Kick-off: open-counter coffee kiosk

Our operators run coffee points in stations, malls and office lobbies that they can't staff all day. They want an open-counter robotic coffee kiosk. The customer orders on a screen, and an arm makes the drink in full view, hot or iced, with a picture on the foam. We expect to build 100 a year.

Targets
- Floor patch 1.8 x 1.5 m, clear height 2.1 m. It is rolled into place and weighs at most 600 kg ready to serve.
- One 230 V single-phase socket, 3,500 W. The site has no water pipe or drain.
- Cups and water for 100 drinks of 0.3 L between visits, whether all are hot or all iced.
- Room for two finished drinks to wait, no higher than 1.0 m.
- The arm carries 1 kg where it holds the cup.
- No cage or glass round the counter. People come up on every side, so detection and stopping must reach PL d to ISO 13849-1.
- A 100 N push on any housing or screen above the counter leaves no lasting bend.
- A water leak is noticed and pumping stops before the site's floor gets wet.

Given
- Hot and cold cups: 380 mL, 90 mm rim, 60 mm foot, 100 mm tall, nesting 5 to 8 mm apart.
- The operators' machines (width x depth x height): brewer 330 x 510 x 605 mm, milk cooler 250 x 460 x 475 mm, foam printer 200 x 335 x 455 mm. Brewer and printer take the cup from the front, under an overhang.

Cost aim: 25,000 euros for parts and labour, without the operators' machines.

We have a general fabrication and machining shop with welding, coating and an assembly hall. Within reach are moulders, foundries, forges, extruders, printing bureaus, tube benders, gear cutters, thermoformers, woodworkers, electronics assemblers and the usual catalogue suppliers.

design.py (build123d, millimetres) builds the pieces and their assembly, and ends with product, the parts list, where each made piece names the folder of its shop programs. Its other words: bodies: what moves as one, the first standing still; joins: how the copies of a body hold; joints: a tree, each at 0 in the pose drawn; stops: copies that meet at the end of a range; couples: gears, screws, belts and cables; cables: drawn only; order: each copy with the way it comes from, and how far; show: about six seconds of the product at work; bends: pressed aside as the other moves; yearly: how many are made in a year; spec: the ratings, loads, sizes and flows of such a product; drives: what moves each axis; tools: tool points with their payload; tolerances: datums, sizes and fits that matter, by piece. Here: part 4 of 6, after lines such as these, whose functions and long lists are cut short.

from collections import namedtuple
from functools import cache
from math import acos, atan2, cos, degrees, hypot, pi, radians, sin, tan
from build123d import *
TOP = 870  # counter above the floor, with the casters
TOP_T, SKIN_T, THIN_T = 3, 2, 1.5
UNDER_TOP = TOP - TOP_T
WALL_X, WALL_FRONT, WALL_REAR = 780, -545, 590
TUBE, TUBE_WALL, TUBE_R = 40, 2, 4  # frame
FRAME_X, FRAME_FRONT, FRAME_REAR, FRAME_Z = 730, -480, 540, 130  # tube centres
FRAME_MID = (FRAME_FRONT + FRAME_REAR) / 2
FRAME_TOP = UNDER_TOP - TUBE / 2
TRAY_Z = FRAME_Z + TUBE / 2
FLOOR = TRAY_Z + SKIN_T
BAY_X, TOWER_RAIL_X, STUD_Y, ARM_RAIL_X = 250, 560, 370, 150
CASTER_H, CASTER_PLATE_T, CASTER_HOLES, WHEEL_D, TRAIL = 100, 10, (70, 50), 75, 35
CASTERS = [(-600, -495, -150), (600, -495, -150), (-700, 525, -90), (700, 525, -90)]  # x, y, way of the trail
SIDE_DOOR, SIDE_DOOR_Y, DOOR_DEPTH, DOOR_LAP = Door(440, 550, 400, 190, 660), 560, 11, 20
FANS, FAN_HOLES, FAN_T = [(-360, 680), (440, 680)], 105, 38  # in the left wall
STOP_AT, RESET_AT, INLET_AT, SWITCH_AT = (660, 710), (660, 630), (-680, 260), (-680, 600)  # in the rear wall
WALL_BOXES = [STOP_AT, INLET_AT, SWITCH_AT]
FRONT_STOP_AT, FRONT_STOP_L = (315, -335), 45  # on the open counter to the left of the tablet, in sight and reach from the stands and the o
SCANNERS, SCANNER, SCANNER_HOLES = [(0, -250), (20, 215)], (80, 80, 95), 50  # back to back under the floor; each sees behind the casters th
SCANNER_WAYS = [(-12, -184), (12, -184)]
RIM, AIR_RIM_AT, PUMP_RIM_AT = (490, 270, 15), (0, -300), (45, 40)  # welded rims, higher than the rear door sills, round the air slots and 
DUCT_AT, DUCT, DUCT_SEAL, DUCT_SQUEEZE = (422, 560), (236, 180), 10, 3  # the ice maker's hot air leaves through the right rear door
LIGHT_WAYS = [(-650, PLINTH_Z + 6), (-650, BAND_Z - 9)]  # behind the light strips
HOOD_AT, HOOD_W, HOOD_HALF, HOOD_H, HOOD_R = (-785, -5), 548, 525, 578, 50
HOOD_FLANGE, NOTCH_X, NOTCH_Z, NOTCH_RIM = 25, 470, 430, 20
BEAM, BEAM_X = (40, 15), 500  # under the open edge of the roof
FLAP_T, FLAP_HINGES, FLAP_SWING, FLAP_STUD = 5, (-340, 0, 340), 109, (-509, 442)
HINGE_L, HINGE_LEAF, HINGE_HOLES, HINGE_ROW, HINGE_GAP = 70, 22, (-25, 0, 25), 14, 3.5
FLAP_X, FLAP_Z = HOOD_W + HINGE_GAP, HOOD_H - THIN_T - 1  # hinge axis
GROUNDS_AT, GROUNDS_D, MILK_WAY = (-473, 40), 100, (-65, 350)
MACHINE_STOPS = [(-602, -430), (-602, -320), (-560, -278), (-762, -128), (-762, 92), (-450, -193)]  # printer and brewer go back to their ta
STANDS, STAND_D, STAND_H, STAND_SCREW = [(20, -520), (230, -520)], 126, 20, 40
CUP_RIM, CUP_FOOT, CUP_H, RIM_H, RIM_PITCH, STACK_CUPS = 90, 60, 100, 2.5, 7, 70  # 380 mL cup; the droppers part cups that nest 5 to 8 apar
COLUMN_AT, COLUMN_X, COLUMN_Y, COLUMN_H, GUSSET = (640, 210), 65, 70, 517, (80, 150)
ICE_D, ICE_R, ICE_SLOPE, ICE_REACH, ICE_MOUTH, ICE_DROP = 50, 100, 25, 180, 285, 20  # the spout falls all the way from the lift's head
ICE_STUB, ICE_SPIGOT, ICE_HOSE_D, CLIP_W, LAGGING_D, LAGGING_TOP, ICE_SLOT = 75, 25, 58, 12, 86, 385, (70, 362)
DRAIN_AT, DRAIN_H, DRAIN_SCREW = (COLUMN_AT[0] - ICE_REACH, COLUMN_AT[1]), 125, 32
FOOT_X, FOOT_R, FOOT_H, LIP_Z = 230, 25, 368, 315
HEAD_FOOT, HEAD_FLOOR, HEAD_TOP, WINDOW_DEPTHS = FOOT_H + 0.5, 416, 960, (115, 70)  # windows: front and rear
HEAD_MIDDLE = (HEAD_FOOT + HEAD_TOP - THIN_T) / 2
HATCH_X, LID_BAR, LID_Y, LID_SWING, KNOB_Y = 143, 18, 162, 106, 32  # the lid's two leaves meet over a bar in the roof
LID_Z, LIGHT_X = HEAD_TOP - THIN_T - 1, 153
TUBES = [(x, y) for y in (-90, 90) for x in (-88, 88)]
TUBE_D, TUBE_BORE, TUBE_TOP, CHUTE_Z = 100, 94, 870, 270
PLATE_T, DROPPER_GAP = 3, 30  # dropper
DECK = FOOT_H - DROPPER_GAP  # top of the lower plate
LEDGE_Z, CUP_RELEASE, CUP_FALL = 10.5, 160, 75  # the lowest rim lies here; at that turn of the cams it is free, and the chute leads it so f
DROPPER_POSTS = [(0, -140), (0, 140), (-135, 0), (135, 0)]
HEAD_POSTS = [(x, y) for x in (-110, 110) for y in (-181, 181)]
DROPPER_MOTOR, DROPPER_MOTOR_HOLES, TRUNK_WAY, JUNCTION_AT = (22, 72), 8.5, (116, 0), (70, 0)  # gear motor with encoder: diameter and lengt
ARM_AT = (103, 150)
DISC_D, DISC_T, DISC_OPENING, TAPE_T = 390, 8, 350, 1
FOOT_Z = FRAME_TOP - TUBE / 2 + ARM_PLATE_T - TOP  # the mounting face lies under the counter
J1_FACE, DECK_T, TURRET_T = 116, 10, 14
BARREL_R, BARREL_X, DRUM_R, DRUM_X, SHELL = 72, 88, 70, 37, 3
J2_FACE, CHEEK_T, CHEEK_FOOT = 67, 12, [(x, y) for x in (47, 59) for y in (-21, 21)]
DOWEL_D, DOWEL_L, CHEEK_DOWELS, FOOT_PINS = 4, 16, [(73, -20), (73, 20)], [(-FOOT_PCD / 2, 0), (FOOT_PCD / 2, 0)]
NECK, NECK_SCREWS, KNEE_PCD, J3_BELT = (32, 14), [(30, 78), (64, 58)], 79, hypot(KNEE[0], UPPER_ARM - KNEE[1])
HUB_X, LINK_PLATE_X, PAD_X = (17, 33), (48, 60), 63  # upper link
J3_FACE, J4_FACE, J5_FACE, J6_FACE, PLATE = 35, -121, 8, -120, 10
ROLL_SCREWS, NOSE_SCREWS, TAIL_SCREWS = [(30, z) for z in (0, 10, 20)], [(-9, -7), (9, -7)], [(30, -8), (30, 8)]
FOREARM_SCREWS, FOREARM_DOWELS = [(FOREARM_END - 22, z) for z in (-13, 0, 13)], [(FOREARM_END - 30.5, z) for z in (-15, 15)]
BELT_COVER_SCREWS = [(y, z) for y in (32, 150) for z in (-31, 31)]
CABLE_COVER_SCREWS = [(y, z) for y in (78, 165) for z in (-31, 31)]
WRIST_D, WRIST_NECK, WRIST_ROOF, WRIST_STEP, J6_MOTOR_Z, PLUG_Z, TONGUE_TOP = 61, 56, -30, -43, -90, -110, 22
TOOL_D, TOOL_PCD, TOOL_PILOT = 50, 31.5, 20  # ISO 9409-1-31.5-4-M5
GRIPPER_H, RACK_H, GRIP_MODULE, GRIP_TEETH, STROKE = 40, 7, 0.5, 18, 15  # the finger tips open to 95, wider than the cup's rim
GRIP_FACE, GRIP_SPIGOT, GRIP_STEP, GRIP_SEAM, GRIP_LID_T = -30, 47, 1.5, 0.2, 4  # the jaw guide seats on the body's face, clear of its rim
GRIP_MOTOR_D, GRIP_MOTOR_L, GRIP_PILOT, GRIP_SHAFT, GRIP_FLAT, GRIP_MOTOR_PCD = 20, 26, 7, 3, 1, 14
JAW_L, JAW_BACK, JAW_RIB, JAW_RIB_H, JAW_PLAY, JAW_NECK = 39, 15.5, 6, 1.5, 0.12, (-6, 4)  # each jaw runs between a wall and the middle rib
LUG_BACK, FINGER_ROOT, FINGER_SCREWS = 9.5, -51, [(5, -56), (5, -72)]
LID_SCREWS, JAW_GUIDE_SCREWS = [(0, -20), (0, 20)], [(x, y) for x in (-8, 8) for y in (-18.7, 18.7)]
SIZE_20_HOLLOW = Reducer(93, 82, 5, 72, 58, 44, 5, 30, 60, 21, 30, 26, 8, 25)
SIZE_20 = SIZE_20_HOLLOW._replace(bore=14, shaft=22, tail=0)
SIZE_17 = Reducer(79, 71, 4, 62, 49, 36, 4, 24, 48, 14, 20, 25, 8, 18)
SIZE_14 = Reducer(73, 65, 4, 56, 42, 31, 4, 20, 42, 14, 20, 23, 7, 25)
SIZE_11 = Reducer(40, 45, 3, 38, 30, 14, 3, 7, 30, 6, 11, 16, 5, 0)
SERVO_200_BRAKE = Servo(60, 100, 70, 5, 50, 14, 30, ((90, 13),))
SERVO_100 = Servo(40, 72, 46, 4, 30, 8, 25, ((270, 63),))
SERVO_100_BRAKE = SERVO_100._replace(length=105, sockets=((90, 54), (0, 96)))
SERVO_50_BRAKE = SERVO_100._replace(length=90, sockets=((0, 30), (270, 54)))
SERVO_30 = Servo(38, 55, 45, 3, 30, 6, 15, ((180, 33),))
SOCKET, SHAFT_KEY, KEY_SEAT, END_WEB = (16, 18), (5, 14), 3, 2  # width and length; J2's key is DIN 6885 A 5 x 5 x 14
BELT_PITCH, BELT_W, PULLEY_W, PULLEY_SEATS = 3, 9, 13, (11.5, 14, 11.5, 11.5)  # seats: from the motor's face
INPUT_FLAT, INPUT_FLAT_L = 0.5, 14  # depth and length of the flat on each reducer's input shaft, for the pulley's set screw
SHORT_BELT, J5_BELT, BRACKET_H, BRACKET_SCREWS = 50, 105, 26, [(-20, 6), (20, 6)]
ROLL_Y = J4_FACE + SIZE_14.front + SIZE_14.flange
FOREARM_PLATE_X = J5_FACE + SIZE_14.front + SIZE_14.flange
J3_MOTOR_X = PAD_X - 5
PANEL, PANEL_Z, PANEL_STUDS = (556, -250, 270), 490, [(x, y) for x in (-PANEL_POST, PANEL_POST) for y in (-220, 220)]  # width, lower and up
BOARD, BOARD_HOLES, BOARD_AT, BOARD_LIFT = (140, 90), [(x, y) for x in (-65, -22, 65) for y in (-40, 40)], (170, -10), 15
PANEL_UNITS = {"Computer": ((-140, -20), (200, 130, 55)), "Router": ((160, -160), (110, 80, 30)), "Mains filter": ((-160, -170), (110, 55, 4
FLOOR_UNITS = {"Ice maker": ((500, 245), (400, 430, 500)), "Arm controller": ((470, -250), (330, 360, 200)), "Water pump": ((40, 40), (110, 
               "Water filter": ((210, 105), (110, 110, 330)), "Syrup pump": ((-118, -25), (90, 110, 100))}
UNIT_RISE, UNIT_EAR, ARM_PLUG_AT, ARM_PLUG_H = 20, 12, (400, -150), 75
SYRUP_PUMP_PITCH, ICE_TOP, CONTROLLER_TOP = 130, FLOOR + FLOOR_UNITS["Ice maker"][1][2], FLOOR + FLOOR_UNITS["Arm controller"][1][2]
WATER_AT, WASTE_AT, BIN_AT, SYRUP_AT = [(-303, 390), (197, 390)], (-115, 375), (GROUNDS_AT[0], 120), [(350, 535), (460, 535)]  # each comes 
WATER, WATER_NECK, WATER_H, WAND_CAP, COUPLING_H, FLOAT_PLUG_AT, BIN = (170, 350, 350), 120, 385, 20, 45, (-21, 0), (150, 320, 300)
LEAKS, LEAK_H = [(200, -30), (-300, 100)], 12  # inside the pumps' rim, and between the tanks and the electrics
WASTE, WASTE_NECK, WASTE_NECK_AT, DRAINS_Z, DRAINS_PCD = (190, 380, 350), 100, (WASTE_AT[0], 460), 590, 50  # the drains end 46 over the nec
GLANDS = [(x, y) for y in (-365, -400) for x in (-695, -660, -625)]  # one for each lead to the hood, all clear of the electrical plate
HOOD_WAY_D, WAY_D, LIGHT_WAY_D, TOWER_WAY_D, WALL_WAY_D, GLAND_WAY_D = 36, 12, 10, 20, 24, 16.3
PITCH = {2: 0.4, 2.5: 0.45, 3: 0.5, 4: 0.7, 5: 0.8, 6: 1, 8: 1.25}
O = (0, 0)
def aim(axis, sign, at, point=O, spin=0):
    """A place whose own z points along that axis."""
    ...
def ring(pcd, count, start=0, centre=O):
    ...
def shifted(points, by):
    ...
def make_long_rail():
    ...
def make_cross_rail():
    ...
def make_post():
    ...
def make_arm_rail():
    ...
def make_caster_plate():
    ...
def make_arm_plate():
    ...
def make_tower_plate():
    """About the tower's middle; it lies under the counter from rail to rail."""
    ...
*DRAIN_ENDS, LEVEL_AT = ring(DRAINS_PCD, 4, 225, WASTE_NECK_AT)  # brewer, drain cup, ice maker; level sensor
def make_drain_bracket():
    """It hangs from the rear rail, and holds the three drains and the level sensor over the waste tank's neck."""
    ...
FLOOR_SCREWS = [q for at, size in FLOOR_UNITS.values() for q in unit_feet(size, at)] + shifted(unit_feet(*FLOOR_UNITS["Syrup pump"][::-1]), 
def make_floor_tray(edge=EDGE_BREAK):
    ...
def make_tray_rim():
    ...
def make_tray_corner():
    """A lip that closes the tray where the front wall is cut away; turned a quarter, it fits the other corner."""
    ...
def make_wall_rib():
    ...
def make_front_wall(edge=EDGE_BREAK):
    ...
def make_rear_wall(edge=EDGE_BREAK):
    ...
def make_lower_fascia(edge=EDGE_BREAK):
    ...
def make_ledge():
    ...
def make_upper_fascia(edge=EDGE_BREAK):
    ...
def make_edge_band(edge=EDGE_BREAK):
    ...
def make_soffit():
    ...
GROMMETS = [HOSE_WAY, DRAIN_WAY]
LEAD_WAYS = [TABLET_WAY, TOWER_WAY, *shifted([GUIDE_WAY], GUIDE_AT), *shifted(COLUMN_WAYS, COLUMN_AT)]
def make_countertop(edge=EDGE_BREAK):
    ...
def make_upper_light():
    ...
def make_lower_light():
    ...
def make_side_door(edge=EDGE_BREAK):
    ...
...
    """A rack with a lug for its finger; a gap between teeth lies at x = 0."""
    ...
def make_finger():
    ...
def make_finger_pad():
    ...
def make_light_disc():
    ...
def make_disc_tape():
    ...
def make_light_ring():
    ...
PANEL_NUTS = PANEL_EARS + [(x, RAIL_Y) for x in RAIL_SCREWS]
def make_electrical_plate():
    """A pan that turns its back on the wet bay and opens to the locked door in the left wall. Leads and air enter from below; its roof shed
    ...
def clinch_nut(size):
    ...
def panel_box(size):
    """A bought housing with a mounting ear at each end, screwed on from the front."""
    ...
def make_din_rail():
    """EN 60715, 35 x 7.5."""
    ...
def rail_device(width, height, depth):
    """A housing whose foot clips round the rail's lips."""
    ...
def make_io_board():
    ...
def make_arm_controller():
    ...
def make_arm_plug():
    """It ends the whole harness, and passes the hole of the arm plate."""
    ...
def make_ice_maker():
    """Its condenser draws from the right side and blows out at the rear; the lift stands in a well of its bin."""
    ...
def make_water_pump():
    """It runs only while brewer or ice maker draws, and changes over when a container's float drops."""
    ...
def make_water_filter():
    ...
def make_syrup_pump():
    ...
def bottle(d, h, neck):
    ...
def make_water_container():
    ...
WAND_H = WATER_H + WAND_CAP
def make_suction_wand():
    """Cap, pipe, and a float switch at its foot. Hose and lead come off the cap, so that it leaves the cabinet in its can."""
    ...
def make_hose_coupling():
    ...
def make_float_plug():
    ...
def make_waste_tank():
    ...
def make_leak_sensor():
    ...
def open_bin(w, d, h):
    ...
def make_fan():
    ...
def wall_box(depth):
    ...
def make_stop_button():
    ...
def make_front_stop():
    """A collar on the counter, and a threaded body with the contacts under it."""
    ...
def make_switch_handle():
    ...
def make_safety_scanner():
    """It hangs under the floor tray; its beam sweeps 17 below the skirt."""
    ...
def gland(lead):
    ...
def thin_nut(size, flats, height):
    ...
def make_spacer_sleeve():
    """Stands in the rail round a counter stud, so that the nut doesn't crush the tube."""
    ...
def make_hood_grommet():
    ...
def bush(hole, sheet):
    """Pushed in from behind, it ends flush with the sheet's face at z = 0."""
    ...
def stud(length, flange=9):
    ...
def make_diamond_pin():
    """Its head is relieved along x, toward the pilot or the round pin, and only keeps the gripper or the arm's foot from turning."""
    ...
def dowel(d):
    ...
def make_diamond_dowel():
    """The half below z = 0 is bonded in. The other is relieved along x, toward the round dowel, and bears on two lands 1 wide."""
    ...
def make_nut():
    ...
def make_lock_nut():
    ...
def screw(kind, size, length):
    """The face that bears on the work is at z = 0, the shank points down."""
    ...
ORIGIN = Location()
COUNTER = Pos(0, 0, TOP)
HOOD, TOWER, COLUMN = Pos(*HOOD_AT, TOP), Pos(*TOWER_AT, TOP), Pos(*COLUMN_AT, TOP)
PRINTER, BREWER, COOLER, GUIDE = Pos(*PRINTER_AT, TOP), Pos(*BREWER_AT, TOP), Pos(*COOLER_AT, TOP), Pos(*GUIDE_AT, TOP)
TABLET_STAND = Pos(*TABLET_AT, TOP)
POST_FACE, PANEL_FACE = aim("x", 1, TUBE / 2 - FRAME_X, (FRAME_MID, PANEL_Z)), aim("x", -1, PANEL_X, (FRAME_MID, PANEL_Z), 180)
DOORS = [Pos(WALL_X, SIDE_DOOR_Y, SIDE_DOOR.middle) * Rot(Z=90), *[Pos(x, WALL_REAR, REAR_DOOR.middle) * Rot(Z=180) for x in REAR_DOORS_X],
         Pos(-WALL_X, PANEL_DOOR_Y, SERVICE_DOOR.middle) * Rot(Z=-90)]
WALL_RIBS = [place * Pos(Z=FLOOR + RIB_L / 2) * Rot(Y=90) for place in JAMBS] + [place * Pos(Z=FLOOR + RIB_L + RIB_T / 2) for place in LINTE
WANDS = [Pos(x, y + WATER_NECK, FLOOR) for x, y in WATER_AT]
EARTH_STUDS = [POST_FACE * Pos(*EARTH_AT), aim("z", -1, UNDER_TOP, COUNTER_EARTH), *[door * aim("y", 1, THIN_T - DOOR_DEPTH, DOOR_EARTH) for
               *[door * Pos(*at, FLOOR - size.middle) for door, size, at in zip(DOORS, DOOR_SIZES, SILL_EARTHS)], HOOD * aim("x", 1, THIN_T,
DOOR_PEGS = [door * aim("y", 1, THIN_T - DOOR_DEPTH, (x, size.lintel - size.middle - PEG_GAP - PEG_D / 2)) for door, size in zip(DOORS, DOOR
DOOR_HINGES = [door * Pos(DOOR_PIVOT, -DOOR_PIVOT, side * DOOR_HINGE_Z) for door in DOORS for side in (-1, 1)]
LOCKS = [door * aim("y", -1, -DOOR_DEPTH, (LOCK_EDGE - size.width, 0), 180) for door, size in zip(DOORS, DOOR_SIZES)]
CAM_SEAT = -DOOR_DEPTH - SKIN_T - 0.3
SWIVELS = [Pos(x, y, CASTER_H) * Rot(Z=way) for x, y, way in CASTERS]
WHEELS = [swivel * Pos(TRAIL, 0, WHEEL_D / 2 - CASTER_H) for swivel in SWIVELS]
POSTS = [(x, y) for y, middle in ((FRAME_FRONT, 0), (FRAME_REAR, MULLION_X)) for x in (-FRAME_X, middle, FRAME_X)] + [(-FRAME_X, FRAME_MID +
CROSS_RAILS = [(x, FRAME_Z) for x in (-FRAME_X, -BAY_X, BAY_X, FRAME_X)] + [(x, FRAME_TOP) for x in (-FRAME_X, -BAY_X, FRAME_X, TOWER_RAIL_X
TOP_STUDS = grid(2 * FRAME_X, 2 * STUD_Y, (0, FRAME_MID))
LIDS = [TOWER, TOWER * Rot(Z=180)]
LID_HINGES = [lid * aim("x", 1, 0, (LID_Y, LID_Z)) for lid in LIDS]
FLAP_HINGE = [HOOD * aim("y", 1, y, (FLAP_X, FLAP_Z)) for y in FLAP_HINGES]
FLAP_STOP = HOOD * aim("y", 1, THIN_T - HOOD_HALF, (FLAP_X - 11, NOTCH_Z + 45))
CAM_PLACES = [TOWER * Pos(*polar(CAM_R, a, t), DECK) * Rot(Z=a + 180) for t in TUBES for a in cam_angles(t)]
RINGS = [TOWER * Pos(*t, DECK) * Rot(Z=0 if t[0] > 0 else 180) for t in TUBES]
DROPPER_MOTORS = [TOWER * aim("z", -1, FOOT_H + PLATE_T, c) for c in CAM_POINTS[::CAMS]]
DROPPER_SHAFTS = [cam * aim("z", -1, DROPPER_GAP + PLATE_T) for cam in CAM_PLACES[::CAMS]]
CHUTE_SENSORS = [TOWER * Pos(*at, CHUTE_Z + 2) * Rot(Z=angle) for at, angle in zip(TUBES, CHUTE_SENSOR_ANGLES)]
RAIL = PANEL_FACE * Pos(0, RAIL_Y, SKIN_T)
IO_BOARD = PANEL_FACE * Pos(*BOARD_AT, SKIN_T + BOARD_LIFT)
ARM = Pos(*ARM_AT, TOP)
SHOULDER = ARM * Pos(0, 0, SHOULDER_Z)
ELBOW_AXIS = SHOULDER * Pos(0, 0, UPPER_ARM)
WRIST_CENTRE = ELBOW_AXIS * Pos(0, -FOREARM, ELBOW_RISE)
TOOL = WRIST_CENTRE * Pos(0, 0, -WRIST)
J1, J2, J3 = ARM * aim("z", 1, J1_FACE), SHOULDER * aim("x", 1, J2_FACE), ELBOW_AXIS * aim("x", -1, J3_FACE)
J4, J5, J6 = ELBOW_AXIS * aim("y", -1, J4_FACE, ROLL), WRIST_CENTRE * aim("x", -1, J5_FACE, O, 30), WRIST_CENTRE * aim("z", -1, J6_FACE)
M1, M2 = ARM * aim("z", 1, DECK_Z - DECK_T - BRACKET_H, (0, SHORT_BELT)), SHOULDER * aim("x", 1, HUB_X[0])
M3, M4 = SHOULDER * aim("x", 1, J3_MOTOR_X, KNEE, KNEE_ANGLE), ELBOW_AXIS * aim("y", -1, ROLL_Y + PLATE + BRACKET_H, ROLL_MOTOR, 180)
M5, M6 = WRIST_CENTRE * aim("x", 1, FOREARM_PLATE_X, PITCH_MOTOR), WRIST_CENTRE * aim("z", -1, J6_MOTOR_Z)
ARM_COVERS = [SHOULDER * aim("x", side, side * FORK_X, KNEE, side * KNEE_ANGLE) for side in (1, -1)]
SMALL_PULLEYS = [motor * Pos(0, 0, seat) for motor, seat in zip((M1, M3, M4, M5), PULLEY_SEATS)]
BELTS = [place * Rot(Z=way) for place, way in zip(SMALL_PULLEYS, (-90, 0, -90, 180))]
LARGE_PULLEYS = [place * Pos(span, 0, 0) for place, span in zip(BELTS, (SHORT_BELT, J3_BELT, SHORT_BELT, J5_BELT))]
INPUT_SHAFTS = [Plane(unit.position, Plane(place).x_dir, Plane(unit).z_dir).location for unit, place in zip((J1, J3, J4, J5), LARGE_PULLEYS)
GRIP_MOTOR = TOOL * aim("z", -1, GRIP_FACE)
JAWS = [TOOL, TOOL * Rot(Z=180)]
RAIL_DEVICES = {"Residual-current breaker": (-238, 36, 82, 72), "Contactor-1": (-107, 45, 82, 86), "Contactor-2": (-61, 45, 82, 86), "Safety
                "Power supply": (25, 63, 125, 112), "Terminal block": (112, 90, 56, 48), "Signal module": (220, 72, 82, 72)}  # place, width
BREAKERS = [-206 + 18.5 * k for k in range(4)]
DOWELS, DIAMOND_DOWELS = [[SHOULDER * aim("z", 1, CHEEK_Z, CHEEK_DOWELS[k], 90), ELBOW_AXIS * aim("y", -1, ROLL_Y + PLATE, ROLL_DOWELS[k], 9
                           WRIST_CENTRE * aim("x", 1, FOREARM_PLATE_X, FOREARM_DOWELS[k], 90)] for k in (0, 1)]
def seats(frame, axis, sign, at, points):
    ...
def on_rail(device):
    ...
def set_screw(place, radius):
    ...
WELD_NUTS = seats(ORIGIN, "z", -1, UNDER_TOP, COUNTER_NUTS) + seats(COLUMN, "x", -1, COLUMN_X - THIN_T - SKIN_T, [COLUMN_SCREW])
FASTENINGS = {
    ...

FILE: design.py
    "J2 case": ("Cap", 5, 20, seats(J2, "z", 1, -SIZE_20.front, case_holes(SIZE_20))),
    "J2 motor": ("Cap", 5, 16, seats(M2, "z", -1, -7, servo_holes(SERVO_200_BRAKE))),
    "J2 shaft": ("Cap", 5, 10, seats(J2, "z", 1, J2_SHAFT_END + END_WEB, [O])),
    "J2 output": ("Cap", 5, 16, seats(J2, "z", 1, CHEEK_T - 5, output_holes(SIZE_20))),
    "right shell": ("Cap", 4, 10, seats(SHOULDER, "x", 1, DRUM_X, NECK_SCREWS)),
    "left shell": ("Cap", 4, 10, seats(SHOULDER, "x", -1, HUB_X[0] - 4, NECK_SCREWS)),
    **{f"{side} cover": ("Cap", 4, 10, seats(place, "z", 1, COVER_SEAT + 3, COVER_SCREWS)) for side, place in zip(("right", "left"), ARM_COVERS)},
    "J3 case": ("Cap", 4, 16, seats(J3, "z", -1, -SIZE_17.front - SIZE_17.flange, case_holes(SIZE_17))),
    "J3 motor": ("Cap", 4, 10, seats(M3, "z", 1, PAD_X - J3_MOTOR_X, servo_holes(SERVO_100))),
    "J3 output": ("Cap", 4, 12, seats(J3, "z", 1, PLATE - 4.5, output_holes(SIZE_17))),
    "roll plate": ("Cap", 5, 20, seats(ELBOW_AXIS, "y", -1, ROLL_Y, ROLL_SCREWS)),
    "elbow nose": ("Cap", 3, 10, seats(ELBOW_AXIS, "y", -1, ROLL_Y - 3, NOSE_SCREWS)),
    "elbow cap": ("Cap", 3, 10, seats(ELBOW_AXIS, "y", 1, ELBOW_TAIL + 4, TAIL_SCREWS)),
    "J4 case": ("Cap", 4, 16, seats(ELBOW_AXIS, "y", 1, ROLL_Y + PLATE, case_holes(SIZE_14, 30, ROLL))),
    "J4 motor": ("Cap", 4, 10, seats(M4, "z", 1, 5, servo_holes(SERVO_50_BRAKE))),

    "J4 bracket": ("Cap", 4, 16, seats(M4, "z", 1, BRACKET_H + PLATE, BRACKET_SCREWS)),
    "J4 output": ("Cap", 4, 16, seats(J4, "z", 1, 9, output_holes(SIZE_14))),
    "forearm plate": ("Cap", 5, 20, seats(WRIST_CENTRE, "x", 1, FOREARM_PLATE_X + PLATE, FOREARM_SCREWS)),
    "belt cover": ("Cap", 3, 10, seats(WRIST_CENTRE, "x", 1, FOREARM_PLATE_X + PLATE + 4, BELT_COVER_SCREWS)),
    "cable cover": ("Cap", 4, LONG_SCREW, seats(WRIST_CENTRE, "x", -1, FOREARM_PLATE_X + 7 - LONG_SCREW, CABLE_COVER_SCREWS)),
    "J5 case": ("Cap", 4, 16, seats(WRIST_CENTRE, "x", 1, FOREARM_PLATE_X + PLATE, case_holes(SIZE_14, 0))),
    "J5 motor": ("Cap", 4, 12, seats(M5, "z", 1, PLATE - 4, servo_holes(SERVO_50_BRAKE))),
    "J5 output": ("Cap", 4, 20, seats(WRIST_CENTRE, "x", -1, TONGUE_X, output_holes(SIZE_14, 0))),
    "wrist cover": ("Cap", 3, 10, seats(WRIST_CENTRE, "z", 1, TONGUE_TOP + 5, [(2, 0)])),
    "J6 case": ("Cap", 3, 20, seats(J6, "z", 1, -SIZE_11.front, case_holes(SIZE_11))),
    "adapter": ("Countersunk", 3, 10, [WRIST_CENTRE * Rot(Z=a) * aim("x", 1, WRIST_D / 2 - 0.14, (0, ADAPTER_SCREW_Z)) for a in ADAPTER_SCREWS]),
    "J6 output": ("Cap", 3, 10, seats(J6, "z", 1, 3, output_holes(SIZE_11))),
    "gripper": ("Cap", 5, 20, seats(TOOL, "z", -1, -12, ring(TOOL_PCD, 4))),
    "grip motor": ("Countersunk", 2, 8, seats(TOOL, "z", -1, JAW_ROOF - JAW_RIB_H + 0.11, ring(GRIP_MOTOR_PCD, 2))),
    "gripper lid": ("Cap", 3, 10, seats(TOOL, "z", -1, -GRIPPER_H - GRIP_LID_T, LID_SCREWS)),
    "jaw guide": ("Cap", 3, 20, seats(TOOL, "z", -1, -GRIPPER_H - GRIP_LID_T, JAW_GUIDE_SCREWS)),
    "right finger": ("Cap", 3, 10, seats(JAWS[0], "y", 1, LUG_BACK, FINGER_SCREWS)),
    "left finger": ("Cap", 3, 10, seats(JAWS[1], "y", 1, LUG_BACK, FINGER_SCREWS)),
    **{f"{j} motor pulley": ("Set", 3, 5, set_screw(place, SERVO_100.shaft / 2 - 0.5)) for j, place in zip(("J1", "J3", "J4", "J5"), SMALL_PULLEYS)},
    **{f"{j} input pulley": ("Set", 3, 5, set_screw(place, r.shaft / 2 - INPUT_FLAT)) for j, place, r in zip(("J1", "J3", "J4", "J5"), LARGE_PULLEYS, (SIZE_20_HOLLOW, SIZE_17, SIZE_14, SIZE_14))},
}
STANDARD = {"Cap": "ISO4762", "Button": "ISO7380", "Countersunk": "ISO10642", "Set": "ISO4026"}


def screws(*size):
    return [place * screw(*size) for row in FASTENINGS.values() if row[:3] == size for place in row[3]]


if __name__ == "__main__":
    long_rail, cross_rail, post, arm_rail, caster_plate = make_long_rail(), make_cross_rail(), make_post(), make_arm_rail(), make_caster_plate()
    door_hinge, knuckle, lock, barrel, lock_cam = make_door_hinge(), make_door_hinge_knuckle(), make_lock(), make_lock_barrel(), make_lock_cam()
    caster, fork, wheel, hinge, leaf, stop_block, nut = make_caster(), make_caster_fork(), make_caster_wheel(), make_hinge(), make_hinge_leaf(), make_stop_block(), make_nut()
    cam, ring_gear, cup_tube, chute, stack, weld_nut = make_dropper_cam(), make_ring_gear(), make_cup_tube(), make_cup_chute(), make_cup_stack(), make_weld_nut()
    bracket, small_pulley, large_pulley, jaw, finger, pad = make_motor_bracket(), pulley(24, 8, flanged=True), pulley(36, 20), make_jaw(), make_finger(), make_finger_pad()
    assembly = Compound(children=[
        *[Pos(0, y, z) * Rot(Y=90) * long_rail for z in (FRAME_Z, FRAME_TOP) for y in (FRAME_FRONT, FRAME_REAR)],  # Long rail
        *[Pos(x, FRAME_MID, z) * Rot(X=90) * cross_rail for x, z in CROSS_RAILS],  # Cross rail
        *[Pos(x, y, (FLOOR + FRAME_TOP - TUBE / 2) / 2) * post for x, y in POSTS],  # Post
        *[Pos(ARM_AT[0] + x, FRAME_MID, FRAME_TOP - TUBE) * Rot(X=90) * arm_rail for x in (-ARM_RAIL_X, ARM_RAIL_X)],  # Arm rail
        ARM * Pos(0, 0, FOOT_Z) * make_arm_plate(),  # Arm plate-1
        TOWER * Pos(Z=-TOP_T) * make_tower_plate(),  # Tower plate-1
        make_drain_bracket(),  # Drain bracket-1
        *[Pos(x, y, CASTER_H) * caster_plate for x, y, _ in CASTERS],  # Caster plate
        *[Pos(x, y, CASTER_H) * caster for x, y, _ in CASTERS],  # Caster
        *[place * fork for place in SWIVELS],  # Caster fork
        *[place * wheel for place in WHEELS],  # Caster wheel
        Pos(0, 0, TRAY_Z) * make_floor_tray(),  # Floor tray-1
        *[Pos(*at, FLOOR) * Rot(Z=turn) * make_tray_rim() for at in (AIR_RIM_AT, PUMP_RIM_AT) for turn in (0, 180)],  # Tray rim
        *[Pos(side * (WALL_X - SKIN_T), WALL_FRONT + SKIN_T, FLOOR) * Rot(Z=turn) * make_tray_corner() for side, turn in ((-1, 0), (1, 90))],  # Tray corner
        *[place * make_wall_rib() for place in WALL_RIBS],  # Wall rib
        make_front_wall(),  # Front wall-1
        make_rear_wall(),  # Rear wall-1
        make_lower_fascia(),  # Lower fascia-1
        make_ledge(),  # Ledge-1
        make_upper_fascia(),  # Upper fascia-1
        make_edge_band(),  # Edge band-1
        make_soffit(),  # Soffit-1
        COUNTER * make_countertop(),  # Countertop-1
        *[aim("z", -1, UNDER_TOP, at) * stud(50, 16) for at in TOP_STUDS],  # Counter stud
        *[Pos(*at, UNDER_TOP) * make_spacer_sleeve() for at in TOP_STUDS],  # Spacer sleeve
        *[Pos(*at, TOP) * make_hood_grommet() for at in GROMMETS],  # Hood grommet
        *[Pos(*at, TOP) * gland(7) for at in GLANDS[:2]],  # Mains gland
        *[Pos(*at, TOP) * gland(5) for at in GLANDS[2:]],  # Signal gland
        *[place * thin_nut(16, 22, 5) for place in seats(ORIGIN, "z", -1, UNDER_TOP, GLANDS) + seats(ORIGIN, "z", -1, DRAINS_Z - PLATE_T, DRAIN_ENDS)],  # Gland nut
        *[Pos(*at, TOP) * bush(WAY_D, TOP_T) for at in LEAD_WAYS],  # Cable bush
        *[place * bush(LIGHT_WAY_D, SKIN_T) for place in [*seats(ORIGIN, "y", -1, WALL_FRONT, LIGHT_WAYS), *seats(ORIGIN, "z", 1, FLOOR, SCANNER_WAYS)]],  # Light bush
        *[place * bush(WALL_WAY_D, SKIN_T) for place in [*seats(ORIGIN, "y", 1, WALL_REAR, WALL_BOXES), TOWER * Pos(*JUNCTION_AT, HEAD_FLOOR + SKIN_T)]],  # Wall bush
        *[TOWER * Pos(*at, z) * bush(TOWER_WAY_D, PLATE_T) for z in (DECK, FOOT_H + PLATE_T) for at in (O, TRUNK_WAY)],  # Tower bush
        *[place * weld_nut for place in WELD_NUTS],  # Weld nut
        *[POST_FACE * Pos(*at) * stud(16) for at in PANEL_STUDS],  # Panel stud
        *[place * stud(16, 16) for place in EARTH_STUDS],  # Earth stud
        *[place * Pos(Z=1) * nut for place in EARTH_STUDS],  # Earth nut
        *[place * make_lock_nut() for place in seats(ORIGIN, "z", -1, UNDER_TOP - TUBE, TOP_STUDS) + seats(POST_FACE, "z", 1, SKIN_T, PANEL_STUDS)],  # Lock nut
        make_upper_light(),  # Upper light strip-1
        make_lower_light(),  # Lower light strip-1
        DOORS[0] * make_side_door(),  # Side door-1
        DOORS[1] * make_rear_door(),  # Rear door-1
        *[place * make_service_door() for place in DOORS[2:]],  # Service door
        *[DOORS[1] * aim("y", 1, THIN_T - DOOR_DEPTH, DUCT_ON_DOOR, turn) * make_air_duct() for turn in (0, 180)],  # Air duct
        aim("y", 1, ICE_REAR, DUCT_AT) * make_duct_seal(),  # Duct seal-1
        *[place * door_hinge for place in DOOR_HINGES],  # Door hinge
        *[place * knuckle for place in DOOR_HINGES],  # Door hinge knuckle
        *[place * make_door_peg() for place in DOOR_PEGS],  # Door peg
        *[place * lock for place in LOCKS],  # Lock
        *[place * barrel for place in LOCKS],  # Lock barrel
        *[place * Pos(0, 0, CAM_SEAT) * lock_cam for place in LOCKS],  # Lock cam
        *[aim("x", 1, SKIN_T - WALL_X, at) * make_fan() for at in FANS],  # Fan
        aim("y", 1, WALL_REAR, STOP_AT) * wall_box(40),  # Emergency stop-1
        aim("y", 1, WALL_REAR + 40, STOP_AT) * make_stop_button(),  # Emergency stop button-1
        Pos(*FRONT_STOP_AT, TOP) * make_front_stop(),  # Front emergency stop-1
        Pos(*FRONT_STOP_AT, TOP + 12) * make_stop_button(),  # Front emergency stop button-1
        aim("z", -1, UNDER_TOP, FRONT_STOP_AT) * thin_nut(22, 27, 5),  # Stop nut-1
        aim("y", 1, WALL_REAR, RESET_AT) * make_ice_button(),  # Reset button-1
        *[Pos(*at, TRAY_Z) * make_safety_scanner() for at in SCANNERS],  # Safety scanner
        aim("y", 1, WALL_REAR, SWITCH_AT) * wall_box(60),  # Main switch-1
        aim("y", 1, WALL_REAR + 60, SWITCH_AT) * make_switch_handle(),  # Main switch handle-1
        aim("y", 1, WALL_REAR, INLET_AT) * wall_box(45),  # Mains inlet-1
        PANEL_FACE * make_electrical_plate(),  # Electrical plate-1
        *[place * clinch_nut(4) for place in seats(PANEL_FACE, "z", -1, 0, PANEL_NUTS)],  # Clinch nut
        *[place * clinch_nut(5) for place in seats(ORIGIN, "z", -1, TRAY_Z, FLOOR_SCREWS)],  # Floor nut
        RAIL * make_din_rail(),  # DIN rail-1
        on_rail("Residual-current breaker") * rail_device(*RAIL_DEVICES["Residual-current breaker"][1:]),  # Residual-current breaker-1
        *[RAIL * Pos(x, 0) * rail_device(18, 82, 72) for x in BREAKERS],  # Circuit breaker
        *[on_rail(name) * rail_device(*RAIL_DEVICES[name][1:]) for name in ("Contactor-1", "Contactor-2")],  # Contactor
        on_rail("Safety relay") * rail_device(*RAIL_DEVICES["Safety relay"][1:]),  # Safety relay-1
        on_rail("Power supply") * rail_device(*RAIL_DEVICES["Power supply"][1:]),  # Power supply-1
        on_rail("Terminal block") * rail_device(*RAIL_DEVICES["Terminal block"][1:]),  # Terminal block-1
        on_rail("Signal module") * rail_device(*RAIL_DEVICES["Signal module"][1:]),  # Signal module-1
        PANEL_FACE * Pos(*PANEL_UNITS["Computer"][0], SKIN_T) * panel_box(PANEL_UNITS["Computer"][1]),  # Computer-1
        PANEL_FACE * Pos(*PANEL_UNITS["Router"][0], SKIN_T) * panel_box(PANEL_UNITS["Router"][1]),  # Router-1
        PANEL_FACE * Pos(*PANEL_UNITS["Mains filter"][0], SKIN_T) * panel_box(PANEL_UNITS["Mains filter"][1]),  # Mains filter-1
        *[PANEL_FACE * Pos(*at, SKIN_T) * make_board_spacer() for at in shifted(BOARD_HOLES, BOARD_AT)],  # Board spacer
        IO_BOARD * make_io_board(),  # Station board-1
        Pos(*FLOOR_UNITS["Ice maker"][0], FLOOR) * make_ice_maker(),  # Ice maker-1
        Pos(*FLOOR_UNITS["Arm controller"][0], FLOOR) * make_arm_controller(),  # Arm controller-1
        Pos(*ARM_PLUG_AT, CONTROLLER_TOP) * make_arm_plug(),  # Arm plug-1
        Pos(*FLOOR_UNITS["Water pump"][0], FLOOR) * make_water_pump(),  # Water pump-1
        Pos(*FLOOR_UNITS["Water filter"][0], FLOOR) * make_water_filter(),  # Water filter-1
        *[Pos(*FLOOR_UNITS["Syrup pump"][0], FLOOR) * Pos(0, y) * make_syrup_pump() for y in (0, SYRUP_PUMP_PITCH)],  # Syrup pump
        *[Pos(*at, FLOOR) * make_water_container() for at in WATER_AT],  # Water container
        *[place * make_suction_wand() for place in WANDS],  # Suction wand
        *[place * Pos(Z=WAND_H) * make_hose_coupling() for place in WANDS],  # Hose coupling
        *[place * Pos(*FLOAT_PLUG_AT, WAND_H) * make_float_plug() for place in WANDS],  # Float plug
        *[Pos(*at, FLOOR) * bottle(90, 270, 30) for at in SYRUP_AT],  # Syrup bottle
        Pos(*WASTE_AT, FLOOR) * make_waste_tank(),  # Waste tank-1
        aim("z", -1, DRAINS_Z - 15, LEVEL_AT) * make_stand_sensor(),  # Level sensor-1
        *[Pos(*at, FLOOR) * make_leak_sensor() for at in LEAKS],  # Leak sensor
        Pos(*BIN_AT, FLOOR) * open_bin(*BIN),  # Grounds bin-1
        Pos(*GROUNDS_AT, TOP) * make_grounds_chute(),  # Grounds chute-1

        HOOD * make_hood(),  # Hood-1
        HOOD * make_hood_end(),  # Hood end-1
        *[HOOD * Pos(0, side * (HOOD_HALF - THIN_T - NOTCH_RIM / 2), 0) * make_hood_rim() for side in (-1, 1)],  # Hood rim
        HOOD * Pos(BEAM_X, 0, HOOD_H - THIN_T - BEAM[1] / 2) * Rot(X=90) * make_hood_beam(),  # Hood beam-1
        HOOD * Pos(FLAP_X + 1, 0, 0) * make_flap(),  # Flap-1
        HOOD * aim("x", 1, FLAP_X + 1 + FLAP_T, FLAP_STUD) * make_flap_stud(),  # Flap stud-1
        *[place * hinge for place in [h * Rot(Z=180) for h in FLAP_HINGE] + LID_HINGES],  # Hinge
        *[place * leaf for place in [h * Rot(Z=90) for h in FLAP_HINGE] + [h * Rot(Z=180) for h in LID_HINGES]],  # Hinge leaf
        *[place * stop_block for place in [FLAP_STOP, *seats(COUNTER, "z", 1, 0, MACHINE_STOPS)]],  # Stop block
        PRINTER * make_printer(),  # Foam printer-1
        PRINTER * make_printer_column(),  # Printer column-1
        PRINTER * make_printer_screen(),  # Printer screen-1
        PRINTER * make_printer_tray(),  # Printer tray-1
        GUIDE * make_cup_guide(),  # Cup guide-1
        GUIDE * make_guide_sensor(),  # Guide sensor-1
        BREWER * make_brewer(),  # Brewer-1
        BREWER * make_brewer_screen(),  # Brewer screen-1
        BREWER * make_brewer_spout(),  # Brewer spout-1
        BREWER * make_drip_tray(),  # Drip tray-1
        BREWER * make_bean_hopper(),  # Bean hopper-1
        COOLER * make_milk_cooler(),  # Milk cooler-1
        COOLER * make_cooler_door(),  # Cooler door-1
        COOLER * Pos(-65, -20, 80) * make_milk_bottle(),  # Milk bottle-1
        *[Pos(*at, TOP) * make_cup_stand() for at in STANDS],  # Cup stand
        *[Pos(*at, TOP + STAND_H - 4) * make_stand_sensor() for at in STANDS],  # Stand sensor
        *[place * make_sensor_nut() for place in [*seats(ORIGIN, "z", 1, UNDER_TOP, STANDS), Pos(*LEVEL_AT, DRAINS_Z + 4), Pos(*LEVEL_AT, DRAINS_Z - PLATE_T)]],  # Sensor nut
        Pos(*STANDS[1], TOP + STAND_H - 4 + CUP_H - RIM_H) * make_cup(),  # Cup-1
        TABLET_STAND * make_tablet_stand(),  # Tablet stand-1
        TABLET_STAND * TABLET_BACK * make_tablet(),  # Tablet-1
        TABLET_STAND * TABLET_BACK * make_tablet_screen(),  # Tablet screen-1
        COLUMN * make_column_sole(),  # Column sole-1
        COLUMN * make_ice_column(),  # Ice column-1
        *[COLUMN * Pos(COLUMN_X, side * (COLUMN_Y - THIN_T / 2), TOP_T) * make_column_gusset() for side in (-1, 1)],  # Column gusset
        COLUMN * make_column_side(),  # Column side-1
        COLUMN * make_column_cap(),  # Column cap-1
        COLUMN * make_ice_lift(),  # Ice lift-1
        COLUMN * make_ice_auger(),  # Ice auger-1
        COLUMN * make_ice_tube(),  # Ice tube-1
        Pos(*DRAIN_AT, TOP + ICE_MOUTH) * make_ice_sensor(),  # Ice sensor-1
        COLUMN * make_ice_lagging(),  # Ice lagging-1
        COLUMN * STUB * Pos(Z=ICE_STUB) * make_ice_hose(),  # Ice hose-1
        *[COLUMN * STUB * Pos(Z=ICE_STUB + side * ICE_SPIGOT / 2) * make_hose_clip() for side in (-1, 1)],  # Hose clip
        COLUMN * aim("x", 1, COLUMN_X, ICE_BUTTON) * make_ice_button(),  # Ice button-1
        *[place * thin_nut(16, 19, 3) for place in (COLUMN * aim("x", -1, COLUMN_X - THIN_T, ICE_BUTTON), aim("y", -1, WALL_REAR - SKIN_T, RESET_AT))],  # Button nut
        Pos(*DRAIN_AT, TOP) * make_drain_cup(),  # Drain cup-1
        *[place * make_hose_tail() for place in [Pos(*DRAIN_AT, TOP), *seats(ORIGIN, "z", -1, DRAINS_Z, DRAIN_ENDS)]],  # Hose tail
        Pos(*DRAIN_AT, TOP + DRAIN_H - PLATE_T) * make_drain_grid(),  # Drain grid-1

        TOWER * make_tower_foot(),  # Tower foot-1
        TOWER * make_tower_liner(),  # Tower liner-1
        TOWER * make_tower_sole(),  # Tower sole-1
        TOWER * Pos(0, 0, FOOT_H) * make_tower_shelf(),  # Tower shelf-1
        *[TOWER * Pos(0, 0, HEAD_MIDDLE) * Rot(Y=turn) * make_tower_head() for turn in (0, 180)],  # Tower head
        TOWER * Pos(0, 0, HEAD_TOP - THIN_T) * make_lid_ledge(),  # Lid ledge-1
        TOWER * Pos(0, 0, HEAD_FLOOR) * make_head_floor(),  # Head floor-1
        TOWER * Pos(0, 0, HEAD_TOP) * make_head_roof(),  # Head roof-1
        *[lid * Pos(0, 0, HEAD_TOP) * make_tower_lid() for lid in LIDS],  # Tower lid
        *[lid * Pos(0, KNOB_Y, HEAD_TOP) * make_knob() for lid in LIDS],  # Lid knob
        *[TOWER * Pos(x, 0, z) * make_light_bar() for z in (HEAD_FLOOR + THIN_T, HEAD_TOP - THIN_T - 8) for x in (-LIGHT_X, LIGHT_X)],  # Light bar
        TOWER * Pos(0, 0, DECK) * make_dropper_base(),  # Dropper base-1
        TOWER * Pos(0, 0, FOOT_H) * make_dropper_top(),  # Dropper top-1
        TOWER * Pos(*JUNCTION_AT, FOOT_H + PLATE_T) * make_junction_box(),  # Junction box-1
        *[TOWER * Pos(*at, DECK) * make_dropper_post() for at in DROPPER_POSTS],  # Dropper post
        *[TOWER * Pos(*at, FOOT_H + PLATE_T) * make_head_post() for at in HEAD_POSTS],  # Head post
        *[place * ring_gear for place in RINGS],  # Ring gear
        *[place * cam for place in CAM_PLACES],  # Dropper cam
        *[place * make_dropper_motor() for place in DROPPER_MOTORS],  # Dropper motor
        *[place * make_dropper_motor_shaft() for place in DROPPER_SHAFTS],  # Dropper motor shaft
        *[TOWER * Pos(*at, FOOT_H + PLATE_T) * cup_tube for at in TUBES],  # Cup tube
        *[TOWER * Pos(*at, CHUTE_Z) * chute for at in TUBES],  # Cup chute
        *[place * make_chute_sensor() for place in CHUTE_SENSORS],  # Chute sensor

        *[TOWER * Pos(*at, DECK) * Rot(Z=turn) * make_home_sensor() for at, turn in HOME_SPOTS],  # Home sensor
        *[TOWER * Pos(*at, DECK + LEDGE_Z) * make_cup() for at in TUBES[0::2]],  # Cold cup
        *[TOWER * Pos(*at, DECK + LEDGE_Z) * make_cup() for at in TUBES[1::2]],  # Paper cup
        *[TOWER * Pos(*at, DECK + LEDGE_Z + RIM_PITCH) * stack for at in TUBES[0::2]],  # Cold cup stack
        *[TOWER * Pos(*at, DECK + LEDGE_Z + RIM_PITCH) * stack for at in TUBES[1::2]],  # Paper cup stack

        ARM * make_disc_tape(),  # Disc tape-1
        ARM * Pos(Z=TAPE_T) * make_light_disc(),  # Light disc-1
        ARM * Pos(Z=TAPE_T) * make_light_ring(),  # Light ring-1
        ARM * make_arm_base(),  # Arm base-1
        ARM * Pos(*FOOT_PINS[0], FOOT_Z - DOWEL_L / 2) * dowel(5),  # Foot dowel-1
        *[place * Pos(Z=-DOWEL_L / 2) * dowel(DOWEL_D) for place in DOWELS],  # Dowel
        *[place * make_diamond_dowel() for place in DIAMOND_DOWELS],  # Diamond dowel
        J1 * guard_tube(SIZE_20_HOLLOW, 1),  # J1 guard tube-1
        J4 * flanged_guard_tube(SIZE_14, 0.5),  # J4 guard tube-1
        *[place * bracket for place in (M1, M4)],  # Motor bracket
        J1 * reducer_case(SIZE_20_HOLLOW),  # J1 reducer-1
        J1 * reducer_output(SIZE_20_HOLLOW),  # J1 flexspline-1
        INPUT_SHAFTS[0] * wave_generator(SIZE_20_HOLLOW),  # J1 wave generator-1
        M1 * servo_case(SERVO_100),  # J1 motor-1
        M1 * servo_rotor(SERVO_100),  # J1 rotor-1
        BELTS[0] * belt(48, SHORT_BELT),  # J1 belt-1
        ARM * Pos(0, 0, J1_FACE) * make_turret_plate(),  # Turret plate-1
        SHOULDER * make_turret_cheek(),  # Turret cheek-1
        SHOULDER * make_right_turret_cap(),  # Right turret cap-1
        SHOULDER * make_left_turret_cap(),  # Left turret cap-1
        J2 * reducer_case(SIZE_20),  # J2 reducer-1
        J2 * reducer_output(SIZE_20),  # J2 flexspline-1
        J2 * make_j2_wave_generator(),  # J2 wave generator-1
        M2 * make_shaft_key(),  # Shaft key-1
        M2 * servo_case(SERVO_200_BRAKE),  # J2 motor-1
        M2 * servo_rotor(SERVO_200_BRAKE),  # J2 rotor-1
        SHOULDER * make_upper_link(),  # Upper link-1
        SHOULDER * make_right_arm_shell(),  # Right arm shell-1
        SHOULDER * make_left_arm_shell(),  # Left arm shell-1
        *[place * make_arm_cover() for place in ARM_COVERS],  # Arm cover
        ARM_COVERS[1] * make_cover_back(),  # Cover back-1
        *[place * make_cover_post() for place in seats(SHOULDER, "x", -1, HUB_X[0], KNEE_SCREWS)],  # Cover post
        J3 * reducer_case(SIZE_17),  # J3 reducer-1
        J3 * reducer_output(SIZE_17),  # J3 flexspline-1
        INPUT_SHAFTS[1] * wave_generator(SIZE_17),  # J3 wave generator-1
        M3 * servo_case(SERVO_100_BRAKE),  # J3 motor-1
        M3 * servo_rotor(SERVO_100_BRAKE),  # J3 rotor-1
        BELTS[1] * belt(36, J3_BELT),  # J3 belt-1
        ELBOW_AXIS * make_elbow_cheek(),  # Elbow cheek-1
        ELBOW_AXIS * make_roll_plate(),  # Roll plate-1
        ELBOW_AXIS * make_elbow_nose(),  # Elbow nose-1
        ELBOW_AXIS * make_elbow_cap(),  # Elbow cap-1
        *[place * reducer_case(SIZE_14) for place in (J4, J5)],  # Wrist reducer
        *[place * reducer_output(SIZE_14) for place in (J4, J5)],  # Wrist flexspline
        *[place * wave_generator(SIZE_14) for place in INPUT_SHAFTS[2:]],  # Wrist wave generator
        *[place * servo_case(SERVO_50_BRAKE) for place in (M4, M5)],  # Wrist motor
        *[place * servo_rotor(SERVO_50_BRAKE) for place in (M4, M5)],  # Wrist rotor
        BELTS[2] * belt(36, SHORT_BELT),  # J4 belt-1
        BELTS[3] * belt(36, J5_BELT),  # J5 belt-1
        *[place * small_pulley for place in SMALL_PULLEYS],  # Motor pulley
        LARGE_PULLEYS[0] * pulley(48, SIZE_20_HOLLOW.shaft),  # J1 pulley-1
        *[place * large_pulley for place in LARGE_PULLEYS[1:]],  # Input pulley
        WRIST_CENTRE * make_forearm_hub(),  # Forearm hub-1
        WRIST_CENTRE * make_forearm_plate(),  # Forearm plate-1
        WRIST_CENTRE * make_forearm_sleeve(),  # Forearm sleeve-1
        WRIST_CENTRE * make_belt_cover(),  # Belt cover-1
        WRIST_CENTRE * make_cable_cover(),  # Cable cover-1
        WRIST_CENTRE * make_teach_key(),  # Teach key-1
        WRIST_CENTRE * make_wrist_body(),  # Wrist body-1
        WRIST_CENTRE * make_wrist_cover(),  # Wrist cover-1
        WRIST_CENTRE * make_wrist_adapter(),  # Wrist adapter-1
        WRIST_CENTRE * aim("x", -1, -WRIST_D / 2, (0, PLUG_Z)) * make_wrist_plug(),  # Wrist plug-1
        J6 * reducer_case(SIZE_11),  # J6 reducer-1
        J6 * reducer_output(SIZE_11),  # J6 flexspline-1
        J6 * wave_generator(SIZE_11),  # J6 wave generator-1
        M6 * servo_case(SERVO_30),  # J6 motor-1
        M6 * servo_rotor(SERVO_30),  # J6 rotor-1
        TOOL * make_tool_flange(),  # Tool flange-1
        *[place * make_diamond_pin() for place in (TOOL * Pos(*TOOL_PIN) * Rot(Z=45), ARM * Pos(*FOOT_PINS[1], FOOT_Z))],  # Diamond pin
        TOOL * make_gripper_body(),  # Gripper body-1
        TOOL * make_jaw_guide(),  # Jaw guide-1
        TOOL * Pos(0, 0, -GRIPPER_H) * make_gripper_lid(),  # Gripper lid-1
        GRIP_MOTOR * make_grip_motor(),  # Gripper motor-1
        GRIP_MOTOR * Rot(Z=-90) * make_grip_motor_shaft(),  # Gripper motor shaft-1
        TOOL * Pos(0, 0, 0.3 - GRIPPER_H) * Rot(Z=90) * make_grip_pinion(),  # Gripper pinion-1
        *[place * jaw for place in JAWS],  # Jaw
        *[place * finger for place in JAWS],  # Finger
        *[place * pad for place in JAWS],  # Finger pad

        *screws("Button", 4, 6),  # Button screw M4x6, nylon patch
        *screws("Button", 4, 8),  # Button screw M4x8, nylon patch
        *screws("Button", 4, 10),  # Button screw M4x10, nylon patch
        *screws("Cap", 2.5, 6),  # Cap screw M2.5x6, nylon patch
        *screws("Cap", 3, 8),  # Cap screw M3x8, nylon patch
        *screws("Cap", 3, 10),  # Cap screw M3x10, nylon patch
        *screws("Cap", 3, 20),  # Cap screw M3x20, nylon patch
        *screws("Cap", 4, 10),  # Cap screw M4x10, nylon patch
        *screws("Cap", 4, 12),  # Cap screw M4x12, nylon patch
        *screws("Cap", 4, 16),  # Cap screw M4x16, nylon patch
        *screws("Cap", 4, 20),  # Cap screw M4x20, nylon patch
        *screws("Cap", 4, 80),  # Cap screw M4x80, nylon patch
        *screws("Cap", 5, 10),  # Cap screw M5x10, nylon patch
        *screws("Cap", 5, 16),  # Cap screw M5x16, nylon patch
        *screws("Cap", 5, 20),  # Cap screw M5x20, nylon patch
        *screws("Cap", 5, 40),  # Cap screw M5x40, nylon patch
        *screws("Cap", 6, 25),  # Cap screw M6x25, nylon patch
        *screws("Cap", 8, 12),  # Cap screw M8x12, nylon patch
        *screws("Cap", 8, 25),  # Cap screw M8x25, nylon patch
        *screws("Countersunk", 2, 8),  # Countersunk screw M2x8, nylon patch
        *screws("Countersunk", 3, 10),  # Countersunk screw M3x10, nylon patch
        *screws("Flange", 4, 8),  # Flange screw M4x8, nylon patch
        *screws("Set", 3, 5),  # Set screw M3x5, nylon patch
    ])


# ================================================================ product
def copies(name, numbers):
    return [f"{name}-{k}" for k in (range(1, numbers + 1) if isinstance(numbers, int) else numbers)]


def one(*names):
    return [name if name[-1].isdigit() and "-" in name[-3:] else f"{name}-1" for name in names]


def screw_name(kind, size, length):
    return f"{kind} screw M{size}x{length}, nylon patch"


def fix(*tags):
    """The copies that make up those fastenings."""
    names = []
    for tag in tags:
        row = FASTENINGS[tag]
        before = sum(len(r[3]) for r in list(FASTENINGS.values())[:list(FASTENINGS).index(tag)] if r[:3] == row[:3])
        names += copies(screw_name(*row[:3]), range(before + 1, before + len(row[3]) + 1))
    return names


def point(frame, *xyz):
    return [round(v, 3) for v in (frame * Pos(*xyz)).position]


def way(frame, *xyz):
    return [round(b - a, 4) for a, b in zip(frame.position, (frame * Pos(*xyz)).position)]


def put(names, source, travel=60):
    return {"put": one(*names) if isinstance(names, list) else [names] if names[0] == "@" else one(names), "from": list(source), "travel": travel}


def put_by(names, *moves):
    return {"put": one(*names) if isinstance(names, list) else [names] if names[0] == "@" else one(names), "path": [list(m) for m in moves]}


def screw_in(*tags, sunk=5):
    """One step for the screws that come from the same side."""
    steps = []
    for tag in tags:
        sides = {}
        for name, place in zip(fix(tag), FASTENINGS[tag][3]):
            sides.setdefault(tuple(way(place, 0, 0, 1)), []).append(name)
        steps += [put(names, side, FASTENINGS[tag][2] + sunk) for side, names in sides.items()]
    return steps


def first(*names):
    return {"put": one(*names)}


def group(name, *steps):
    return {"group": name, "steps": list(steps)}


def wound(name):
    """A light strip is laid round the cabinet; a belt is slipped over its pulleys while the motor is slack."""
    return {"put": one(name), "in_place": "wound"}


def made(material, finish):
    return lambda *names: {name: {"folder": name.lower().replace(" ", "_"), "material": material, "finish": finish} for name in names}


def bought(name, finish, grams, material=None, threads=(), **more):
    return {"bought": name, "finish": finish, "grams": grams, **({"material": material} if material else {}), **({"threads": list(threads)} if threads else {}), **more}


def nuts(size, z0, z1, points=(O,), male=False, pitch=None):
    return [{"male": male, "d": size, "pitch": pitch or PITCH[size], "from": [*q, z0], "to": [*q, z1]} for q in points]


def reducer(names, title, r, grams):
    back = -r.front - r.flange
    return {names + " reducer": bought(title, "steel", round(grams * 0.6), "steel", nuts(r.screw, back, -r.front, case_holes(r)) if r is SIZE_14 else ()),
            names + " flexspline": bought(title, "steel", round(grams * 0.31), "steel", nuts(r.out_screw, 0, -10, output_holes(r))),
            names + " wave generator": bought(title, "steel", round(grams * 0.09), "steel")}


def servo(names, title, s, grams):
    title += ", with keyed sockets and their plugs"
    return {names + " motor": bought(title, "black paint", round(grams * 0.85), "aluminium", nuts(s.screw, 0, -7, servo_holes(s)) if s.frame < 60 else ()),
            names + " rotor": bought(title, "steel", round(grams * 0.15), "steel", nuts(5, s.reach, s.reach - 12) if s is SERVO_200_BRAKE else ())}


def pulley_piece(teeth, bore, grams, flanges):
    return bought(f"timing pulley 3M {flanges}, {teeth} teeth, bore {bore}, for a 9 mm belt", "aluminium", grams, "aluminium",
                  [{"male": False, "d": 3, "pitch": 0.5, "from": [pulley_r(teeth), 0, PULLEY_W / 2], "to": [bore / 2, 0, PULLEY_W / 2]}])


def push_button(title, finish):
    return bought(title, finish, 15, "PA6", nuts(16, 0, -24, male=True, pitch=1))


def cable_gland(lead):
    return bought(f"cable gland M16 x 1.5 with a sealing ring, IP68, for a {lead} mm lead", "light grey plastic", 9, "PA6", nuts(16, 0, -11, male=True, pitch=1.5))


WHITE, GLOW = "white paint", "#bfeeff plastic"
PRINTER_NAME = "coffee foam printer 24 V 60 W, 110 x 110 mm, with tray lift motor and encoder"
BREWER_NAME = "bean-to-cup coffee machine 230 V 1500 W with thermostat and thermal fuse"
TABLET_NAME, CASTER_NAME = "touchscreen terminal 13.3 inch 24 V 15 W", "swivel caster with brake, 75 mm wheel, 350 kg"
DOOR_HINGE_NAME, HINGE_NAME, LOCK_NAME = "weld-on lift-off hinge 10 x 70 with stop", "torque hinge 70 x 44, 0.4 N m, with M4 bosses", "quarter-turn cabinet lock with grip plate"
DROPPER_MOTOR_NAME = "gear motor 22 x 72 mm, 24 V 3 W, 250:1, 0.5 N m, with encoder"
GRIP_MOTOR_NAME = "flat brushless gear motor 20 x 26 mm, 24 V 5 W, 100:1, 0.3 N m, with encoder, bus driver and keyed plug"
STOP_NAME, FRONT_STOP_NAME = [f"emergency stop button, two normally closed contacts, {kind}, IP65" for kind in ("in a box", "for a 22 mm hole")]
SWITCH_NAME = "main switch 230 V 32 A, two poles, lockable, in a box, IP65"
COOLER_NAME = "milk cooler 230 V 65 W, 2 to 4 C, with a glazed door and magnetic catch"
ICE_LIFT_NAME = "auger lift for nugget ice, 50 g/s, with reversing gear motor 24 V 40 W, 2 N m, 150 rpm, and encoder"


def leaf_threads(side):
    return [{"male": False, "d": 4, "pitch": 0.7, "from": [HINGE_ROW, -side, z], "to": [HINGE_ROW, 3 * side, z]} for z in HINGE_HOLES]


PIECES = {
    **made("mild steel S235", WHITE)("Long rail", "Cross rail", "Post", "Arm rail", "Hood beam", "Arm plate", "Caster plate", "Countertop", "Tower plate", "Tower sole", "Tower shelf", "Column sole",
                                     "Tower head"),
    **made("steel DC01", WHITE)("Floor tray", "Front wall", "Rear wall", "Lower fascia", "Ledge", "Upper fascia", "Edge band", "Soffit", "Side door", "Rear door", "Hood", "Hood end", "Tower foot", "Tower liner",
                                "Head floor", "Head roof", "Tower lid", "Ice column", "Column gusset", "Column side", "Column cap", "Tablet stand", "Hood rim", "Drain bracket",
                                "Service door", "Wall rib", "Tray rim", "Tray corner", "Air duct", "Lid ledge"),
    **made("galvanised steel DX51D", "zinc steel")("Electrical plate"),
    **made("stainless steel 304", "stainless steel")("Lock cam", "Cup stand", "Ice tube", "Drain grid", "Dropper base", "Dropper top", "Gripper lid"),
    **made("acrylic", "#0c0c0e plastic")("Flap"), **made("acrylic", "clear")("Cup tube"), **made("acrylic", "#3d9be0 plastic")("Cup chute"), **made("acrylic", "#e4f8ff plastic")("Light disc"),
    **made("acetal (POM)", "white plastic")("Drain cup", "Dropper cam"), **made("PA12", "white plastic")("Ring gear"), **made("ABS", WHITE)("Arm cover", "Cover back"),
    **made("silicone", "light grey rubber")("Finger pad"),
    **made("PA12", WHITE)("Cup guide", "Right turret cap", "Left turret cap", "Right arm shell", "Left arm shell", "Elbow nose", "Elbow cap", "Forearm sleeve", "Belt cover", "Cable cover", "Wrist cover"),
    **made("aluminium 6061-T6", WHITE)("Arm base", "Upper link", "Forearm plate", "Wrist body", "Gripper body"),
    **made("aluminium 6061-T6", "aluminium")("Motor bracket", "Turret plate", "Turret cheek", "Elbow cheek", "Roll plate", "Forearm hub", "Wrist adapter", "Tool flange", "Jaw guide", "Finger"),
    **made("alloy steel 42CrMo4", "steel")("Jaw"), **made("brass C360", "brass")("Gripper pinion"), **made("FR4", "green plastic")("Station board"),

    **{screw_name(*row[:3]): {"bought": f"{STANDARD[row[0]]} M{row[1]}x{row[2]}"} for row in FASTENINGS.values() if row[0] in STANDARD},
    screw_name("Flange", 4, 8): bought("button head screw with flange M4 x 8, ISO 7380-2", "steel", 1.5, "steel", nuts(4, 0, -8, male=True)),
    "Earth nut": {"bought": "ISO4032 M8"}, "Lock nut": {"bought": "ISO7040 M8"}, "Clinch nut": {"bought": "CLINCH M4"}, "Floor nut": {"bought": "CLINCH M5"},
    "Dowel": {"bought": f"ISO2338 {DOWEL_D}x{DOWEL_L}"}, "Foot dowel": {"bought": f"ISO2338 5x{DOWEL_L}"}, "Shaft key": bought("parallel key DIN 6885 A 5 x 5 x 14", "steel", 2.5, "steel"),
    "Door peg": bought("weld pin 8 x 20", WHITE, 8, "mild steel S235"),
    "Mains gland": cable_gland(7), "Signal gland": cable_gland(5), "Gland nut": bought("lock nut M16 x 1.5", "light grey plastic", 1.3, "PA6", nuts(16, 0, 5, pitch=1.5)),
    "Diamond pin": bought("diamond locating pin 5 f7 x 10, hardened", "steel", 1.2, "steel"),
    "Diamond dowel": bought("diamond locating pin 4 f7 x 16, hardened", "steel", 1.3, "steel"),
    "Weld nut": bought("hexagon weld nut with flange M5, ISO 21670", "steel", 4.5, "steel", nuts(5, 0, 7)),
    "Counter stud": bought("weld stud M8 x 50 with a wide flange", "steel", 20, "steel", nuts(8, 3, 50, male=True)),
    "Spacer sleeve": bought("spacer sleeve 13 x 8.4 x 37", "zinc steel", 22, "steel"),
    "Hood grommet": bought("grommet for a 36 mm hole in 3 mm sheet", "black rubber", 4, "EPDM rubber"),
    **{f"{name} bush": bought(f"push-in cable bush for a {hole} mm hole", "white rubber", hole / 20, "EPDM rubber")
       for name, hole in (("Cable", WAY_D), ("Light", LIGHT_WAY_D), ("Tower", TOWER_WAY_D), ("Wall", WALL_WAY_D))},
    "Ice hose": bought("food hose 50 x 4, silicone", "white rubber", 40, "silicone"), "Hose clip": bought("worm-drive hose clip 40 to 60, stainless", "stainless steel", 24, "stainless steel"),
    "Ice lagging": bought("closed-cell pipe lagging 60 x 13, with a washable skin", "white rubber", 110, "foam"),
    "Ice lift": bought(ICE_LIFT_NAME, "stainless steel", 3400, "stainless steel"), "Ice auger": bought(ICE_LIFT_NAME, "white plastic", 400, "acetal (POM)"),
    "Ice sensor": bought("ring light barrier 24 V, IP67, with a clip for 50 mm tube", "white plastic", 45, "PC"),
    "Duct seal": bought("self-adhesive foam seal 20 x 10", "black rubber", 20, "foam"),
    "Hose tail": bought("hose tail 16 mm, M16 x 1.5 with a sealing ring", "white plastic", 6, "PP", nuts(16, 0, 14, male=True, pitch=1.5)),
    "Grounds chute": bought("waste chute 100 with flange", "dark grey plastic", 220, "PP"),
    "Panel stud": bought("weld stud M8 x 16", "steel", 6, "steel", nuts(8, 1, 16, male=True)),
    "Earth stud": bought("earthing weld stud M8 x 16 with a wide flange, coppered", "copper", 7.5, "steel", nuts(8, 1, 16, male=True)),
    "Dropper post": bought("hexagon spacer M4 x 30", "stainless steel", 7, "stainless steel", nuts(4, 0, DROPPER_GAP)),
    "Head post": bought("hexagon spacer M4 x 45, male and female", "stainless steel", 18, "stainless steel", nuts(4, 45, 35) + nuts(4, 0, -7, male=True)),
    "Cover post": bought("hexagon spacer M4 x 80, male and female", "aluminium", 9, "aluminium", nuts(4, 80, 70) + nuts(4, 0, -8, male=True)),
    "Board spacer": bought("hexagon spacer M3 x 15", "brass", 3, "brass", nuts(3, 0, BOARD_LIFT)),
    "Caster": bought(CASTER_NAME, "zinc steel", 350, "steel"), "Caster fork": bought(CASTER_NAME, "#b9b596 paint", 450, "steel"), "Caster wheel": bought(CASTER_NAME, "black plastic", 180, "PA6"),
